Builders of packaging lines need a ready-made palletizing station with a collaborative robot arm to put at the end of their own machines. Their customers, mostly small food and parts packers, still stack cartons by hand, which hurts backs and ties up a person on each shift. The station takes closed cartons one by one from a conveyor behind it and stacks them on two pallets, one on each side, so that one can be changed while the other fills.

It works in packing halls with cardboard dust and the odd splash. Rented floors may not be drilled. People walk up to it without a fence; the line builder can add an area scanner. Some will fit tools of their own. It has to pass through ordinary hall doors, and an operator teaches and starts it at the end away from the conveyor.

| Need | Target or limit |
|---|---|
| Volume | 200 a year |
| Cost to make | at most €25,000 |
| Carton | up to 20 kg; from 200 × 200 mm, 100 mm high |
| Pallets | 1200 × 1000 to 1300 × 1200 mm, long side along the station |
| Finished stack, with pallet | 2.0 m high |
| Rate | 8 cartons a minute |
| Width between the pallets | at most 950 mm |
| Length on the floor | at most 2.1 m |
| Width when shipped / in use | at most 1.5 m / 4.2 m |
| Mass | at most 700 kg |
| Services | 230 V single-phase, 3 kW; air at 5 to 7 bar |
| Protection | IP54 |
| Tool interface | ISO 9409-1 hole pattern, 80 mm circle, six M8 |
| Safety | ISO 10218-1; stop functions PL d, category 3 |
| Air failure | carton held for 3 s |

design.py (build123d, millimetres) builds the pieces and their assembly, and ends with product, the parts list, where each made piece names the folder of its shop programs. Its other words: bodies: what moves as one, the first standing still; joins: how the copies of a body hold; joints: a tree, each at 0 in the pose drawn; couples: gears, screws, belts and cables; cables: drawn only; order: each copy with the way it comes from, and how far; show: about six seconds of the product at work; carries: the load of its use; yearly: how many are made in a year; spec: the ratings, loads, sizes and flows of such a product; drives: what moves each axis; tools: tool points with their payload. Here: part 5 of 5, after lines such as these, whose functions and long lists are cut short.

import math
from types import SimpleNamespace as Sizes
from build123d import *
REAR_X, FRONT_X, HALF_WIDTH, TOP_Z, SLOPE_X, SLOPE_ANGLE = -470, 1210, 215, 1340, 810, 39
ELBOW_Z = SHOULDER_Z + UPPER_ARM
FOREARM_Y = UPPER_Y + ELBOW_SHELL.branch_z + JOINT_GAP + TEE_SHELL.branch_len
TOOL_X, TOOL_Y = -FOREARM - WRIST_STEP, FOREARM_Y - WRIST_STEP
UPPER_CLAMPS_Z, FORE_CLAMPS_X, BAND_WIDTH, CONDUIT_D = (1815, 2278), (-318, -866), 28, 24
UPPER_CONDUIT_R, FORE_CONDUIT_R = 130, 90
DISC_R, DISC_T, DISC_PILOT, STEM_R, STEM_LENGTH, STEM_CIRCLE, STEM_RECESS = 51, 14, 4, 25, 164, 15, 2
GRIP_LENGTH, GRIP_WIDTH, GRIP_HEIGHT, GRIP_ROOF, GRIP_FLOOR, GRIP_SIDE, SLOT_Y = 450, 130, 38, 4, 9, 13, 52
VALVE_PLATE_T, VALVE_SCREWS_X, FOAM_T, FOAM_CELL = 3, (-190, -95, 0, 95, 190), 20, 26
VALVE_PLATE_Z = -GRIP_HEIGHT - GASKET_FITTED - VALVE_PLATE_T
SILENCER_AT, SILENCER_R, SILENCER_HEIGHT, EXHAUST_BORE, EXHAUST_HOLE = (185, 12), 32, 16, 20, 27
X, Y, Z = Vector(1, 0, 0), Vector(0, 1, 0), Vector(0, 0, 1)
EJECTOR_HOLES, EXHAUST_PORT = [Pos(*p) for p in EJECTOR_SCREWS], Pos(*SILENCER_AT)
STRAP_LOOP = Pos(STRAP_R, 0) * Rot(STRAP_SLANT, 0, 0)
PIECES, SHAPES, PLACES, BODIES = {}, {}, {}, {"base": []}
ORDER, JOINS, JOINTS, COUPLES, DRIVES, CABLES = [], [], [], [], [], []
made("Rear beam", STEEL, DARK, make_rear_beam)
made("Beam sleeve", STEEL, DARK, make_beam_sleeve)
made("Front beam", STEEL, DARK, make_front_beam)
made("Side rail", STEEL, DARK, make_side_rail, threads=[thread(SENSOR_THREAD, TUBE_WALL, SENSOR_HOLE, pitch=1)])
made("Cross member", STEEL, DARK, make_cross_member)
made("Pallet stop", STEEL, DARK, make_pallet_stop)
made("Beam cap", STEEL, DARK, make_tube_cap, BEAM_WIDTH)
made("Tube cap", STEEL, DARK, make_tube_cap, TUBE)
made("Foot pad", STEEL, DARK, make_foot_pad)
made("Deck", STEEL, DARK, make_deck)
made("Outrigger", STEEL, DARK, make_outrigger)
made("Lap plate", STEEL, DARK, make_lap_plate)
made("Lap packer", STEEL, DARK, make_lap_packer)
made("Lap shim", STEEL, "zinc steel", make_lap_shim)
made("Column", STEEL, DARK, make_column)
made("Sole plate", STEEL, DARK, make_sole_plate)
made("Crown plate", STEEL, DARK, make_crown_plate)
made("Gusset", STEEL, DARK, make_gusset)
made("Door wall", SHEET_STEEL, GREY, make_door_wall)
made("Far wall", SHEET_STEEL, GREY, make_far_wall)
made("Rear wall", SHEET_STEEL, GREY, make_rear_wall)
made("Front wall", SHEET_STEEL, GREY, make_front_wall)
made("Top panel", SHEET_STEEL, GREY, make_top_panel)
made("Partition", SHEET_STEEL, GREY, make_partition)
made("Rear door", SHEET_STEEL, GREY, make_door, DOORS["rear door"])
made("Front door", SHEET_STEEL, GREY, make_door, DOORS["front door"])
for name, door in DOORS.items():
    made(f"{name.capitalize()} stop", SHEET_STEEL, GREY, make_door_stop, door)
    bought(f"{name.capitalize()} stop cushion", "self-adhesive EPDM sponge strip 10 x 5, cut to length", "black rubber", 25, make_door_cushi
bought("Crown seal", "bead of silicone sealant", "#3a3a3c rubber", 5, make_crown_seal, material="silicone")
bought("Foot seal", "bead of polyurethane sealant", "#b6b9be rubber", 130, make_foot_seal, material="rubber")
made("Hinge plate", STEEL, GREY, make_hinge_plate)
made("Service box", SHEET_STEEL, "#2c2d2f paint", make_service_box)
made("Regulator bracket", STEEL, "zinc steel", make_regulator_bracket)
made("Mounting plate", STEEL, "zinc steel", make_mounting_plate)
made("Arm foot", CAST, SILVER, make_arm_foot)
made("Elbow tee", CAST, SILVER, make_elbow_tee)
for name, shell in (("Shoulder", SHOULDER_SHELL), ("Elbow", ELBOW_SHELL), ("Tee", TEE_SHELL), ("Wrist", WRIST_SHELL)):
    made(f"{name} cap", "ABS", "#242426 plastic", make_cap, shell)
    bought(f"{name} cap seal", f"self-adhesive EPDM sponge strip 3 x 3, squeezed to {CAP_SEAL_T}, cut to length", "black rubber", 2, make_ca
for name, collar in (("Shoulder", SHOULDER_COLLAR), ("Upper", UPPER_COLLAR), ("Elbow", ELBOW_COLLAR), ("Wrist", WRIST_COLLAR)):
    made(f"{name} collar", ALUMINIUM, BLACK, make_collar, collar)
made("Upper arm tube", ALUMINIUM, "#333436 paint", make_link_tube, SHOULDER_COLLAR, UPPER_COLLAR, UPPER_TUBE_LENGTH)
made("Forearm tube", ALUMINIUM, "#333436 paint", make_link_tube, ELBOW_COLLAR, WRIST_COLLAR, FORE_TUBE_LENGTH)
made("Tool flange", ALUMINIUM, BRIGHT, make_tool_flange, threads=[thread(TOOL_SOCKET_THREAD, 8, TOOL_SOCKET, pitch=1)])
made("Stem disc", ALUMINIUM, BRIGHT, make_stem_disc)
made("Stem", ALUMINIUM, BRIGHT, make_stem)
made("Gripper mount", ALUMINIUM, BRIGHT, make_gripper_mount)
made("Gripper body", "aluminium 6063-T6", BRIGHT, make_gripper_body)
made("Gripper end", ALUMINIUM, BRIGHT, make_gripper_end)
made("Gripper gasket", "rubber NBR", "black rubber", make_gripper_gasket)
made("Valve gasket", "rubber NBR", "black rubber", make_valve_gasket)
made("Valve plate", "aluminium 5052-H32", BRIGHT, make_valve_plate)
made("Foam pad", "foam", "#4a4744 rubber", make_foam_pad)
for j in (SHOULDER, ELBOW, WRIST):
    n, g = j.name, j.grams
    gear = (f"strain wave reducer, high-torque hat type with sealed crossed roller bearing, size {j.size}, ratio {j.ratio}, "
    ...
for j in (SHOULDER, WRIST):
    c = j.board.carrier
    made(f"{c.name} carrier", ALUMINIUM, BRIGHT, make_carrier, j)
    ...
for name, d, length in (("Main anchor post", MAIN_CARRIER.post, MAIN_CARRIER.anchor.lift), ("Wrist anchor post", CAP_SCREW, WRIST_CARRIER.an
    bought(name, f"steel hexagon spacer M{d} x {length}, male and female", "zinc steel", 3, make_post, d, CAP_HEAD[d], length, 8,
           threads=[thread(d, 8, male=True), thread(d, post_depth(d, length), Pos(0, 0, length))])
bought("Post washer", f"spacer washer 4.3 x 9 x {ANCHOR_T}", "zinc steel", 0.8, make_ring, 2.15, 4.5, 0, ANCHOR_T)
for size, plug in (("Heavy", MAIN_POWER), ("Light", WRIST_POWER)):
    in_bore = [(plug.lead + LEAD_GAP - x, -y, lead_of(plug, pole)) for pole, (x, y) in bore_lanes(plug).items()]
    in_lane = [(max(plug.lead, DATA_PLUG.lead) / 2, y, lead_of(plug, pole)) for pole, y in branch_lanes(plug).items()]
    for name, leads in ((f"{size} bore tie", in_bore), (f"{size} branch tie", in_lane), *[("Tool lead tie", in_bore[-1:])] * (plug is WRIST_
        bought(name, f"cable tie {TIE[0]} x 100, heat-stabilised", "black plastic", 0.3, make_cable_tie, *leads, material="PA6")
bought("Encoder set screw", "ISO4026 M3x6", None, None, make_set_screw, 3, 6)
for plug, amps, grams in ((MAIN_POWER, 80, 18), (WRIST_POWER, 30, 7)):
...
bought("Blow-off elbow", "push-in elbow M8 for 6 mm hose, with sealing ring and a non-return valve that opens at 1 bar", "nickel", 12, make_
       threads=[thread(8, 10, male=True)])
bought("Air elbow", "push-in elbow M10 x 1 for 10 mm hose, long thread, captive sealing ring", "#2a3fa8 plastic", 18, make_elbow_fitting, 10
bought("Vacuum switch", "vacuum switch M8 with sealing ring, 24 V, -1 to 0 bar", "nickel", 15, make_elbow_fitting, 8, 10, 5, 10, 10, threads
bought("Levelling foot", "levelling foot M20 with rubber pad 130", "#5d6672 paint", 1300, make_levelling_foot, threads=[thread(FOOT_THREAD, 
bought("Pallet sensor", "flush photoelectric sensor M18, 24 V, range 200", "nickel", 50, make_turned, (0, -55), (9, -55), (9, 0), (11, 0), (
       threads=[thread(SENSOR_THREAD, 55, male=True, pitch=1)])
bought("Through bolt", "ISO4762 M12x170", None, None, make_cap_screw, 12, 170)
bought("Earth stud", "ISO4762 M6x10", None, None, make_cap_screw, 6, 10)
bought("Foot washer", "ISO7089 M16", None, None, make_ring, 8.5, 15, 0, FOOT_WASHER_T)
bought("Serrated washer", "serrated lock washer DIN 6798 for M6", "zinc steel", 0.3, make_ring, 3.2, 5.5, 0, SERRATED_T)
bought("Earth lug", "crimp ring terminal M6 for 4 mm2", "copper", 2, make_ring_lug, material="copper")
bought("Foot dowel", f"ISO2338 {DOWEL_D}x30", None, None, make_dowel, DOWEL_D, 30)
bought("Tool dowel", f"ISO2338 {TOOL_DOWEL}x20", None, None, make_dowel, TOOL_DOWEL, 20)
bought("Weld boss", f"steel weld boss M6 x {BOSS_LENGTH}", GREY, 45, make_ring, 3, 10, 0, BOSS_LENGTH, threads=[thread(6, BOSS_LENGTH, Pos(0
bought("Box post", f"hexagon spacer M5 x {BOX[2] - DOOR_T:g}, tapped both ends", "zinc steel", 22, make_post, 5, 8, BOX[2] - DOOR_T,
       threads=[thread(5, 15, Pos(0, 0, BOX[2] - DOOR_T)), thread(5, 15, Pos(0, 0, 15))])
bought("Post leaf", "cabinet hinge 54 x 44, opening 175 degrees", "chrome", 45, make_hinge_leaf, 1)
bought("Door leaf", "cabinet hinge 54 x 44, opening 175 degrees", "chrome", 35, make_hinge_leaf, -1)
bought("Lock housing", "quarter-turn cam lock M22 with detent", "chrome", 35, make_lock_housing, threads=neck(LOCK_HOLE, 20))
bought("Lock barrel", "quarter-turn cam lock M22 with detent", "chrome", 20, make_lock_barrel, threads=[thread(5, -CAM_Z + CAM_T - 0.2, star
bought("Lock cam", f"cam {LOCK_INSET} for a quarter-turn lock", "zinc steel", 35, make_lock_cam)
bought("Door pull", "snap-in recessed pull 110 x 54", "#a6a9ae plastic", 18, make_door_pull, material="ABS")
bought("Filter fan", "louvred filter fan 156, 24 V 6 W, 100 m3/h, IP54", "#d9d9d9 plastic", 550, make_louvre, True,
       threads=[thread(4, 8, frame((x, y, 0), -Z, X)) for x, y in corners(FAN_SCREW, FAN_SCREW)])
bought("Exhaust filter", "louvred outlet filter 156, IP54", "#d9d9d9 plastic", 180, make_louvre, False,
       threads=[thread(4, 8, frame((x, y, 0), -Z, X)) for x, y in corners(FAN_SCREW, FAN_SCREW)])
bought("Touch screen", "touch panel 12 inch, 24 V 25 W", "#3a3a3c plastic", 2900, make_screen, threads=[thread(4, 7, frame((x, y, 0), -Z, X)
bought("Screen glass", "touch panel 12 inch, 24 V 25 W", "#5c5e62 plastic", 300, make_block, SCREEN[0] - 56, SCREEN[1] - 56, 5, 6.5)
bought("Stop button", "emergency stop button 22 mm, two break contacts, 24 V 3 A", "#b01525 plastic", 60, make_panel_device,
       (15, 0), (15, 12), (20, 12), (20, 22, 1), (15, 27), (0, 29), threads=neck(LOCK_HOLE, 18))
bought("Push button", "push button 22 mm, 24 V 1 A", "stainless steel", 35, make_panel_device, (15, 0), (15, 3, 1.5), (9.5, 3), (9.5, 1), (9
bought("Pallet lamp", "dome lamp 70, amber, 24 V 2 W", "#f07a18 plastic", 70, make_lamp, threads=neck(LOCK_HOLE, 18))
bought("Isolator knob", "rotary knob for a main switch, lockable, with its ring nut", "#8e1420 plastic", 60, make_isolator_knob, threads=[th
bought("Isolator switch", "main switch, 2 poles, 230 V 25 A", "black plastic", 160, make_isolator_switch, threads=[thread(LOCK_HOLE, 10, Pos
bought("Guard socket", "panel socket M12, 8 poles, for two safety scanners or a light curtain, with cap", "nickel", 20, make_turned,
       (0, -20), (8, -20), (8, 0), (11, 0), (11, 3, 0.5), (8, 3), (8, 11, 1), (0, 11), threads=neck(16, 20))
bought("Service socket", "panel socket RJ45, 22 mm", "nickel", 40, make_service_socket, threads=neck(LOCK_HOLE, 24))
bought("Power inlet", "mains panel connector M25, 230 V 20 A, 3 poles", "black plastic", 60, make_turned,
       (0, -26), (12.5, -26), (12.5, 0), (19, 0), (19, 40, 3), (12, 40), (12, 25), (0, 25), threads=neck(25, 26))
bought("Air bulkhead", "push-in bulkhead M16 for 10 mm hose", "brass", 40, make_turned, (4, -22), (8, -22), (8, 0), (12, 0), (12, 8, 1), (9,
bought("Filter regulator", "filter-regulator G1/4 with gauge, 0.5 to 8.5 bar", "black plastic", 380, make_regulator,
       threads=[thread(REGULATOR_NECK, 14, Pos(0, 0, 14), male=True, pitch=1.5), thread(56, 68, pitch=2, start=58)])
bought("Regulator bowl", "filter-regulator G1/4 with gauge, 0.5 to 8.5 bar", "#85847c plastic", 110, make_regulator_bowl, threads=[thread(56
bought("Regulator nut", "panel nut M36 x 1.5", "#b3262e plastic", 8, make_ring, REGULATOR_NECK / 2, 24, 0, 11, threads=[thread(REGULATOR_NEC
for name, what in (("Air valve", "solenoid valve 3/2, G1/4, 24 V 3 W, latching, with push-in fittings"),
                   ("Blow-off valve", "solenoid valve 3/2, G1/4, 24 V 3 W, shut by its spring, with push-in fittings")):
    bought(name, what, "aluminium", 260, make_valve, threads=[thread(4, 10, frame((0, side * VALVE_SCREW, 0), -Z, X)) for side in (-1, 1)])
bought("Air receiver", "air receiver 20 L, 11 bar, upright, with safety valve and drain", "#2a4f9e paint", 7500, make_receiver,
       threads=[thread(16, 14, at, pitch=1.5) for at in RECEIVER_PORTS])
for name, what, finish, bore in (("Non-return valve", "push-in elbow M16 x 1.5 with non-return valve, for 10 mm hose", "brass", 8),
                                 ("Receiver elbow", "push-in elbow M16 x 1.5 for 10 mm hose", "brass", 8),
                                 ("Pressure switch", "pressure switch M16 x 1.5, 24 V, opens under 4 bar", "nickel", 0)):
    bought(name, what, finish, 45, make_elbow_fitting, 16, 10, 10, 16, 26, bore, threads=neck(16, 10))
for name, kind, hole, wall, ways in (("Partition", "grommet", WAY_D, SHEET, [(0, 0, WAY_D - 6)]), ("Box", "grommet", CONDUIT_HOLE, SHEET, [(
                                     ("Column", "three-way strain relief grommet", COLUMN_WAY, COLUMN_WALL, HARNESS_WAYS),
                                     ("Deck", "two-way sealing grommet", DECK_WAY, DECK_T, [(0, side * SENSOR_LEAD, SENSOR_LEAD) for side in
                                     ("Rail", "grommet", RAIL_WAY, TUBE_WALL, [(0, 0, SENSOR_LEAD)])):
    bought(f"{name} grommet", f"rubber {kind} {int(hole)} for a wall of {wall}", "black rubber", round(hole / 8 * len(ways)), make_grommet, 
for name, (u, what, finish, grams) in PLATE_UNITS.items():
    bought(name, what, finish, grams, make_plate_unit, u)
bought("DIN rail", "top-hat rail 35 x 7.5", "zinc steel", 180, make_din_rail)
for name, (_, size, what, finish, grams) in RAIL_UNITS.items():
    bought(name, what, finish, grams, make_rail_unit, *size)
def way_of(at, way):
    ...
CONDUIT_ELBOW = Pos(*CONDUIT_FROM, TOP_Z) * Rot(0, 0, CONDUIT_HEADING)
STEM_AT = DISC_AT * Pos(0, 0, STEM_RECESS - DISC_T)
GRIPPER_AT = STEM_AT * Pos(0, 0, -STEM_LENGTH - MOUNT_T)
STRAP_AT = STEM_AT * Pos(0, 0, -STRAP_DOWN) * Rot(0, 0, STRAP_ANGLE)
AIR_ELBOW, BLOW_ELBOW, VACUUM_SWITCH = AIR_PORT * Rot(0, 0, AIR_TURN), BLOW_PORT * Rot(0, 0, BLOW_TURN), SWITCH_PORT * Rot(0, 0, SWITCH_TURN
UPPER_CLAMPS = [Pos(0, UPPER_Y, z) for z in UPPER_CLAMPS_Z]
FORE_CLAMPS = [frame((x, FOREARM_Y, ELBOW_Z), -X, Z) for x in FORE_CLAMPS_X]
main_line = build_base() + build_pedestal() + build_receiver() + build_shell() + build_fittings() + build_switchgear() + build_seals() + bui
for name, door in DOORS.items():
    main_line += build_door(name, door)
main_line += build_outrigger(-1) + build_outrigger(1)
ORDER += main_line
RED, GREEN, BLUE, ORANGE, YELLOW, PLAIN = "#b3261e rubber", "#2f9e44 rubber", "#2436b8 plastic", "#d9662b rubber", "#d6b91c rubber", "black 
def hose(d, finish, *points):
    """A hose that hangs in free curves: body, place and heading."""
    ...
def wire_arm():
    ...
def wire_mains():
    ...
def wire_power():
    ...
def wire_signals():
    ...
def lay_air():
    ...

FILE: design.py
def lay_conduit():
    """The first loop is about 1200 long: it lies over the cabinet, and is drawn out round the shoulder as J1 turns to either end."""
    low, high = ((at * Pos(UPPER_CONDUIT_R, 0)).position for at in UPPER_CLAMPS)
    inner, outer = ((at * Pos(FORE_CONDUIT_R, 0)).position for at in FORE_CLAMPS)
    strap, slant = (STRAP_AT * STRAP_LOOP).position, Vector(way_of(STRAP_AT * STRAP_LOOP, -Z))
    end = strap + 50 * slant
    hose(CONDUIT_D, "#1c1c1d plastic", ("base", (CONDUIT_ELBOW * Pos(34, 0, 20)).position, way_of(CONDUIT_ELBOW, X)),
         ("base", (180, 250, TOP_Z + 25), (0.8, 0.65, 0.1)), ("base", (305, 250, TOP_Z + 80), (0.55, -0.65, 0.7)), ("upper arm", (210, -215, TOP_Z + 325), (-0.7, -0.45, 0.95)),
         ("upper arm", low - 14 * Z, Z), ("upper arm", low + 14 * Z, Z), ("upper arm", high - 14 * Z, Z), ("upper arm", high + 14 * Z, Z),
         ("upper arm", (158, -245, ELBOW_Z + 10), (0.05, 0.3, 1)), ("forearm", (90, -130, ELBOW_Z + 128), (-0.8, 0.6, 0.15)),
         ("forearm", (-130, FOREARM_Y, ELBOW_Z + 118), (-1, 0, -0.1)), ("forearm", inner + 14 * X, -X), ("forearm", inner - 14 * X, -X),
         ("forearm", outer + 14 * X, -X), ("forearm", outer - 14 * X, -X), ("wrist 1", (TOOL_X + 30, FOREARM_Y - 5, ELBOW_Z + 80), (-1, -0.15, -0.2)),
         ("wrist 2", (TOOL_X - 100, TOOL_Y + 80, ELBOW_Z - 25), (-0.35, -0.45, -0.8)), ("wrist 2", (TOOL_X - 100, TOOL_Y + 20, ELBOW_Z - 140), (0.35, -0.38, -0.86)),
         ("tool", strap - 14 * slant, slant), ("tool", end, slant))
    air, blow, switch = (GRIPPER_AT * at for at in (AIR_ELBOW, BLOW_ELBOW, VACUUM_SWITCH))
    hose(10, BLUE, ("tool", end - 4 * Z, slant), ("tool", (GRIPPER_AT * Pos(70, -92, 18)).position, (1, -0.05, -0.35)), ("tool", (air * Pos(20, 0, 12)).position, way_of(air, -X)))
    hose(6, ORANGE, ("tool", end + 7 * Z, slant), ("tool", (blow * Pos(12, 0, 10)).position, way_of(blow, -X)))
    # The vacuum switch's lead leaves the conduit above the strap, and runs down behind the stem
    hose(4, PLAIN, ("tool", strap - 30 * slant, (0, 1, -0.5)), ("tool", (STEM_AT * Pos(-14, STEM_R + 6, -105)).position, (0.4, 0.2, -1)),
         ("tool", (GRIPPER_AT * Pos(15, GRIP_WIDTH / 2 - 2, 22)).position, (1, 0.7, -0.6)), ("tool", (switch * Pos(10, 0, 10)).position, way_of(switch, -X)))


wire_arm()
wire_mains()
wire_power()
wire_signals()
lay_air()
lay_conduit()


# ================================================================ assembly


def copies(piece):
    make, sizes = SHAPES[piece]
    shape = make(*sizes)
    return [at * shape for at in PLACES[piece]]


if __name__ == "__main__":
    assembly = Compound(children=[
        *copies("Rear beam"),  # Rear beam
        *copies("Beam sleeve"),  # Beam sleeve
        *copies("Front beam"),  # Front beam
        *copies("Side rail"),  # Side rail
        *copies("Cross member"),  # Cross member
        *copies("Pallet stop"),  # Pallet stop
        *copies("Beam cap"),  # Beam cap
        *copies("Tube cap"),  # Tube cap
        *copies("Foot pad"),  # Foot pad
        *copies("Deck"),  # Deck
        *copies("Outrigger"),  # Outrigger
        *copies("Lap plate"),  # Lap plate
        *copies("Lap packer"),  # Lap packer
        *copies("Lap shim"),  # Lap shim
        *copies("Column"),  # Column
        *copies("Sole plate"),  # Sole plate
        *copies("Crown plate"),  # Crown plate
        *copies("Gusset"),  # Gusset
        *copies("Door wall"),  # Door wall
        *copies("Far wall"),  # Far wall
        *copies("Rear wall"),  # Rear wall
        *copies("Front wall"),  # Front wall
        *copies("Top panel"),  # Top panel
        *copies("Partition"),  # Partition
        *copies("Rear door"),  # Rear door
        *copies("Front door"),  # Front door
        *copies("Rear door stop"),  # Rear door stop
        *copies("Rear door stop cushion"),  # Rear door stop cushion
        *copies("Front door stop"),  # Front door stop
        *copies("Front door stop cushion"),  # Front door stop cushion
        *copies("Crown seal"),  # Crown seal
        *copies("Foot seal"),  # Foot seal
        *copies("Door corner weld 90"),  # Door corner weld 90
        *copies("Door corner weld 39"),  # Door corner weld 39
        *copies("Door corner weld 51"),  # Door corner weld 51
        *copies("Stop corner weld 90"),  # Stop corner weld 90
        *copies("Stop corner weld 39"),  # Stop corner weld 39
        *copies("Stop corner weld 51"),  # Stop corner weld 51
        *copies("Box corner weld 90"),  # Box corner weld 90
        *copies("Hinge plate"),  # Hinge plate
        *copies("Service box"),  # Service box
        *copies("Regulator bracket"),  # Regulator bracket
        *copies("Mounting plate"),  # Mounting plate
        *copies("Arm foot"),  # Arm foot
        *copies("Elbow tee"),  # Elbow tee
        *copies("Shoulder cap"),  # Shoulder cap
        *copies("Shoulder cap seal"),  # Shoulder cap seal
        *copies("Elbow cap"),  # Elbow cap
        *copies("Elbow cap seal"),  # Elbow cap seal
        *copies("Tee cap"),  # Tee cap
        *copies("Tee cap seal"),  # Tee cap seal
        *copies("Wrist cap"),  # Wrist cap
        *copies("Wrist cap seal"),  # Wrist cap seal
        *copies("Shoulder collar"),  # Shoulder collar
        *copies("Upper collar"),  # Upper collar
        *copies("Elbow collar"),  # Elbow collar
        *copies("Wrist collar"),  # Wrist collar
        *copies("Upper arm tube"),  # Upper arm tube
        *copies("Forearm tube"),  # Forearm tube
        *copies("Tool flange"),  # Tool flange
        *copies("Stem disc"),  # Stem disc
        *copies("Stem"),  # Stem
        *copies("Gripper mount"),  # Gripper mount
        *copies("Gripper body"),  # Gripper body
        *copies("Gripper end"),  # Gripper end
        *copies("Gripper gasket"),  # Gripper gasket
        *copies("Valve gasket"),  # Valve gasket
        *copies("Valve plate"),  # Valve plate
        *copies("Foam pad"),  # Foam pad
        *copies("Shoulder housing"),  # Shoulder housing
        *copies("Shoulder motor casing"),  # Shoulder motor casing
        *copies("Shoulder end shield"),  # Shoulder end shield
        *copies("Shoulder rotor shaft"),  # Shoulder rotor shaft
        *copies("Shoulder bearing retainer"),  # Shoulder bearing retainer
        *copies("Shoulder output flange"),  # Shoulder output flange
        *copies("Shoulder output tube"),  # Shoulder output tube
        *copies("Shoulder gap ring"),  # Shoulder gap ring
        *copies("Shoulder gap sponge"),  # Shoulder gap sponge
        *copies("Shoulder flexspline"),  # Shoulder flexspline
        *copies("Shoulder circular spline"),  # Shoulder circular spline
        *copies("Shoulder wave generator"),  # Shoulder wave generator
        *copies("Shoulder roller outer ring"),  # Shoulder roller outer ring
        *copies("Shoulder roller inner ring"),  # Shoulder roller inner ring
        *copies("Shoulder O-ring"),  # Shoulder O-ring
        *copies("Shoulder stator"),  # Shoulder stator
        *copies("Shoulder rotor"),  # Shoulder rotor
        *copies("Shoulder bearing outer ring"),  # Shoulder bearing outer ring
        *copies("Shoulder tube bearing outer ring"),  # Shoulder tube bearing outer ring
        *copies("Shoulder bearing inner ring"),  # Shoulder bearing inner ring
        *copies("Shoulder tube bearing inner ring"),  # Shoulder tube bearing inner ring
        *copies("Shoulder shaft seal"),  # Shoulder shaft seal
        *copies("Shoulder felt seal"),  # Shoulder felt seal
        *copies("Shoulder wave spring"),  # Shoulder wave spring
        *copies("Shoulder brake"),  # Shoulder brake
        *copies("Shoulder brake disc"),  # Shoulder brake disc
        *copies("Shoulder motor encoder ring"),  # Shoulder motor encoder ring
        *copies("Shoulder output encoder ring"),  # Shoulder output encoder ring
        *copies("Shoulder ring nut"),  # Shoulder ring nut
        *copies("Shoulder cable bush"),  # Shoulder cable bush
        *copies("Drive board"),  # Drive board
        *copies("Elbow housing"),  # Elbow housing
        *copies("Elbow motor casing"),  # Elbow motor casing
        *copies("Elbow end shield"),  # Elbow end shield
        *copies("Elbow rotor shaft"),  # Elbow rotor shaft
        *copies("Elbow bearing retainer"),  # Elbow bearing retainer
        *copies("Elbow output flange"),  # Elbow output flange
        *copies("Elbow output tube"),  # Elbow output tube
        *copies("Elbow gap ring"),  # Elbow gap ring
        *copies("Elbow gap sponge"),  # Elbow gap sponge
        *copies("Elbow flexspline"),  # Elbow flexspline
        *copies("Elbow circular spline"),  # Elbow circular spline
        *copies("Elbow wave generator"),  # Elbow wave generator
        *copies("Elbow roller outer ring"),  # Elbow roller outer ring
        *copies("Elbow roller inner ring"),  # Elbow roller inner ring
        *copies("Elbow O-ring"),  # Elbow O-ring
        *copies("Elbow stator"),  # Elbow stator
        *copies("Elbow rotor"),  # Elbow rotor
        *copies("Elbow bearing outer ring"),  # Elbow bearing outer ring
        *copies("Elbow tube bearing outer ring"),  # Elbow tube bearing outer ring
        *copies("Elbow bearing inner ring"),  # Elbow bearing inner ring
        *copies("Elbow tube bearing inner ring"),  # Elbow tube bearing inner ring
        *copies("Elbow shaft seal"),  # Elbow shaft seal
        *copies("Elbow felt seal"),  # Elbow felt seal
        *copies("Elbow wave spring"),  # Elbow wave spring
        *copies("Elbow brake"),  # Elbow brake
        *copies("Elbow brake disc"),  # Elbow brake disc
        *copies("Elbow motor encoder ring"),  # Elbow motor encoder ring
        *copies("Elbow output encoder ring"),  # Elbow output encoder ring
        *copies("Elbow ring nut"),  # Elbow ring nut
        *copies("Elbow cable bush"),  # Elbow cable bush
        *copies("Elbow board"),  # Elbow board
        *copies("Wrist housing"),  # Wrist housing
        *copies("Wrist motor casing"),  # Wrist motor casing
        *copies("Wrist end shield"),  # Wrist end shield
        *copies("Wrist rotor shaft"),  # Wrist rotor shaft
        *copies("Wrist bearing retainer"),  # Wrist bearing retainer
        *copies("Wrist output flange"),  # Wrist output flange
        *copies("Wrist output tube"),  # Wrist output tube
        *copies("Wrist gap ring"),  # Wrist gap ring
        *copies("Wrist gap sponge"),  # Wrist gap sponge
        *copies("Wrist flexspline"),  # Wrist flexspline
        *copies("Wrist circular spline"),  # Wrist circular spline
        *copies("Wrist wave generator"),  # Wrist wave generator
        *copies("Wrist roller outer ring"),  # Wrist roller outer ring
        *copies("Wrist roller inner ring"),  # Wrist roller inner ring
        *copies("Wrist O-ring"),  # Wrist O-ring
        *copies("Wrist stator"),  # Wrist stator
        *copies("Wrist rotor"),  # Wrist rotor
        *copies("Wrist bearing outer ring"),  # Wrist bearing outer ring
        *copies("Wrist tube bearing outer ring"),  # Wrist tube bearing outer ring
        *copies("Wrist bearing inner ring"),  # Wrist bearing inner ring
        *copies("Wrist tube bearing inner ring"),  # Wrist tube bearing inner ring
        *copies("Wrist shaft seal"),  # Wrist shaft seal
        *copies("Wrist felt seal"),  # Wrist felt seal
        *copies("Wrist wave spring"),  # Wrist wave spring
        *copies("Wrist brake"),  # Wrist brake
        *copies("Wrist brake disc"),  # Wrist brake disc
        *copies("Wrist motor encoder ring"),  # Wrist motor encoder ring
        *copies("Wrist output encoder ring"),  # Wrist output encoder ring
        *copies("Wrist ring nut"),  # Wrist ring nut
        *copies("Wrist cable bush"),  # Wrist cable bush
        *copies("Wrist board"),  # Wrist board
        *copies("Main carrier"),  # Main carrier
        *copies("Main gap pad"),  # Main gap pad
        *copies("Main reading head"),  # Main reading head
        *copies("Main cable anchor"),  # Main cable anchor
        *copies("Main anchor post"),  # Main anchor post
        *copies("Wrist carrier"),  # Wrist carrier
        *copies("Wrist gap pad"),  # Wrist gap pad
        *copies("Wrist reading head"),  # Wrist reading head
        *copies("Wrist cable anchor"),  # Wrist cable anchor
        *copies("Wrist anchor post"),  # Wrist anchor post
        *copies("Cap post"),  # Cap post
        *copies("Post washer"),  # Post washer
        *copies("Heavy bore tie"),  # Heavy bore tie
        *copies("Heavy branch tie"),  # Heavy branch tie
        *copies("Light bore tie"),  # Light bore tie
        *copies("Light branch tie"),  # Light branch tie
        *copies("Tool lead tie"),  # Tool lead tie
        *copies("Encoder set screw"),  # Encoder set screw
        *copies("Main power plug"),  # Main power plug
        *copies("Wrist power plug"),  # Wrist power plug
        *copies("Main motor plug"),  # Main motor plug
        *copies("Wrist motor plug"),  # Wrist motor plug
        *copies("Data plug"),  # Data plug
        *copies("Brake plug"),  # Brake plug
        *copies("Thermistor plug"),  # Thermistor plug
        *copies("Port pin 6"),  # Port pin 6
        *copies("Port pin 4"),  # Port pin 4
        *copies("Upper arm band clamp"),  # Upper arm band clamp
        *copies("Upper arm conduit holder"),  # Upper arm conduit holder
        *copies("Forearm band clamp"),  # Forearm band clamp
        *copies("Forearm conduit holder"),  # Forearm conduit holder
        *copies("Conduit strap"),  # Conduit strap
        *copies("Conduit elbow"),  # Conduit elbow
        *copies("Tool socket"),  # Tool socket
        *copies("Slot nut"),  # Slot nut
        *copies("Check ball"),  # Check ball
        *copies("Ejector"),  # Ejector
        *copies("Silencer"),  # Silencer
        *copies("Air elbow"),  # Air elbow
        *copies("Blow-off elbow"),  # Blow-off elbow
        *copies("Vacuum switch"),  # Vacuum switch
        *copies("Levelling foot"),  # Levelling foot
        *copies("Pallet sensor"),  # Pallet sensor
        *copies("Through bolt"),  # Through bolt
        *copies("Earth stud"),  # Earth stud
        *copies("Serrated washer"),  # Serrated washer
        *copies("Earth lug"),  # Earth lug
        *copies("Foot dowel"),  # Foot dowel
        *copies("Tool dowel"),  # Tool dowel
        *copies("Weld boss"),  # Weld boss
        *copies("Box post"),  # Box post
        *copies("Post leaf"),  # Post leaf
        *copies("Door leaf"),  # Door leaf
        *copies("Lock housing"),  # Lock housing
        *copies("Lock barrel"),  # Lock barrel
        *copies("Lock cam"),  # Lock cam
        *copies("Door pull"),  # Door pull
        *copies("Filter fan"),  # Filter fan
        *copies("Exhaust filter"),  # Exhaust filter
        *copies("Touch screen"),  # Touch screen
        *copies("Screen glass"),  # Screen glass
        *copies("Stop button"),  # Stop button
        *copies("Push button"),  # Push button
        *copies("Pallet lamp"),  # Pallet lamp
        *copies("Isolator knob"),  # Isolator knob
        *copies("Isolator switch"),  # Isolator switch
        *copies("Guard socket"),  # Guard socket
        *copies("Service socket"),  # Service socket
        *copies("Power inlet"),  # Power inlet
        *copies("Air bulkhead"),  # Air bulkhead
        *copies("Filter regulator"),  # Filter regulator
        *copies("Regulator bowl"),  # Regulator bowl
        *copies("Regulator nut"),  # Regulator nut
        *copies("Air valve"),  # Air valve
        *copies("Blow-off valve"),  # Blow-off valve
        *copies("Air receiver"),  # Air receiver
        *copies("Non-return valve"),  # Non-return valve
        *copies("Receiver elbow"),  # Receiver elbow
        *copies("Pressure switch"),  # Pressure switch
        *copies("Partition grommet"),  # Partition grommet
        *copies("Box grommet"),  # Box grommet
        *copies("Column grommet"),  # Column grommet
        *copies("Deck grommet"),  # Deck grommet
        *copies("Rail grommet"),  # Rail grommet
        *copies("Controller"),  # Controller
        *copies("Joint supply"),  # Joint supply
        *copies("Brake shunt"),  # Brake shunt
        *copies("Control supply"),  # Control supply
        *copies("Safety controller"),  # Safety controller
        *copies("DIN rail"),  # DIN rail
        *copies("Mains terminals"),  # Mains terminals
        *copies("Breaker"),  # Breaker
        *copies("Logic supply"),  # Logic supply
        *copies("Joint fuse"),  # Joint fuse
        *copies("Contactor"),  # Contactor
        *copies("Bus terminals"),  # Bus terminals
        *copies("Safety relay"),  # Safety relay
        *copies("IO module"),  # IO module
        *copies("Nut M20"),  # Nut M20
        *copies("Cap screw M10x25"),  # Cap screw M10x25
        *copies("Flange screw M6x10"),  # Flange screw M6x10
        *copies("Flange screw M6x12"),  # Flange screw M6x12
        *copies("Cap screw M4x8"),  # Cap screw M4x8
        *copies("Lock nut M22"),  # Lock nut M22
        *copies("Lock nut M16"),  # Lock nut M16
        *copies("Lock nut M25"),  # Lock nut M25
        *copies("Cap screw M5x14"),  # Cap screw M5x14
        *copies("Nylon-insert nut M5"),  # Nylon-insert nut M5
        *copies("Nut M6"),  # Nut M6
        *copies("Button screw M5x10"),  # Button screw M5x10
        *copies("Button screw M4x6"),  # Button screw M4x6
        *copies("Cap screw M4x6"),  # Cap screw M4x6
        *copies("Cap screw M16x50"),  # Cap screw M16x50
        *copies("Foot washer"),  # Foot washer
        *copies("Cap screw M3x8"),  # Cap screw M3x8
        *copies("Cap screw M4x25"),  # Cap screw M4x25
        *copies("Cap screw M4x35"),  # Cap screw M4x35
        *copies("Cap screw M8x70"),  # Cap screw M8x70
        *copies("Cap screw M8x55"),  # Cap screw M8x55
        *copies("Cap screw M4x40"),  # Cap screw M4x40
        *copies("Cap screw M4x12"),  # Cap screw M4x12
        *copies("Countersunk screw M8x30"),  # Countersunk screw M8x30
        *copies("Countersunk screw M4x12"),  # Countersunk screw M4x12
        *copies("Cap screw M4x20"),  # Cap screw M4x20
        *copies("Cap screw M6x55"),  # Cap screw M6x55
        *copies("Countersunk screw M6x20"),  # Countersunk screw M6x20
        *copies("Countersunk screw M4x10"),  # Countersunk screw M4x10
        *copies("Cap screw M3x16"),  # Cap screw M3x16
        *copies("Cap screw M3x20"),  # Cap screw M3x20
        *copies("Cap screw M4x30"),  # Cap screw M4x30
        *copies("Cap screw M3x30"),  # Cap screw M3x30
        *copies("Countersunk screw M5x16"),  # Countersunk screw M5x16
        *copies("Cap screw M4x16"),  # Cap screw M4x16
        *copies("Countersunk screw M6x30"),  # Countersunk screw M6x30
        *copies("Cap screw M8x25"),  # Cap screw M8x25
        *copies("Cap screw M6x16"),  # Cap screw M6x16
        *copies("Countersunk screw M5x12"),  # Countersunk screw M5x12
        *copies("Nylon-insert nut M12"),  # Nylon-insert nut M12
    ])

product = {
    "name": "Collaborative palletizing station, 20 kg",
    "yearly": 200,
    "pieces": PIECES,
    "bodies": BODIES,
    "joins": JOINS,
    "joints": JOINTS,
    "couples": COUPLES,
    "drives": DRIVES,
    "tools": [{"on": "Foam pad-1", "at": list((GRIPPER_AT * Pos(0, 0, VALVE_PLATE_Z - FOAM_T)).position), "payload_kg": 20}],
    "cables": CABLES,
    "order": ORDER,
    "show": [
        {"move": {"J2": -22, "J3": -8, "J4": 30}, "seconds": 1.0},
        {"move": {"J2": -5, "J3": 5, "J4": 0, "J5": 8}, "seconds": 0.7},
        {"move": {"J1": 90, "J5": 0, "J6": 90}, "seconds": 1.2},
        {"move": {"J2": -42, "J3": -35, "J4": 77}, "seconds": 1.0},
        {"move": {"J2": 0, "J3": 0, "J4": 0}, "seconds": 0.9},
        {"move": {"J1": -90, "J6": -90}, "seconds": 2.3},
        {"move": {"J2": -25, "J3": -20, "J4": 45}, "seconds": 0.9},
    ],
    "carries": [{"on": ["Valve plate-1"], "newtons": 200}],  # the carton hangs on the vacuum in the pad's cells
    "spec": {
        "grams": 600000,
        "size": [None, None, 2644],
        "mates": [["Tool flange-1", "PCD 80"]],
        "volts": 230,
        "watts": 3000,
        "ip": 54,
        # the gripper's suction, from a cell of the pad to the silencer; the 0.55 bar are below the atmosphere
        "flows": [{"of": "air", "bar": 0.55, "bore": 2, "in": list((GRIPPER_AT * Pos(0, 0, VALVE_PLATE_Z - 5)).position),
                   "out": list((GRIPPER_AT * EXHAUST_PORT * Pos(0, 0, SILENCER_HEIGHT / 2)).position)}],
    },
}
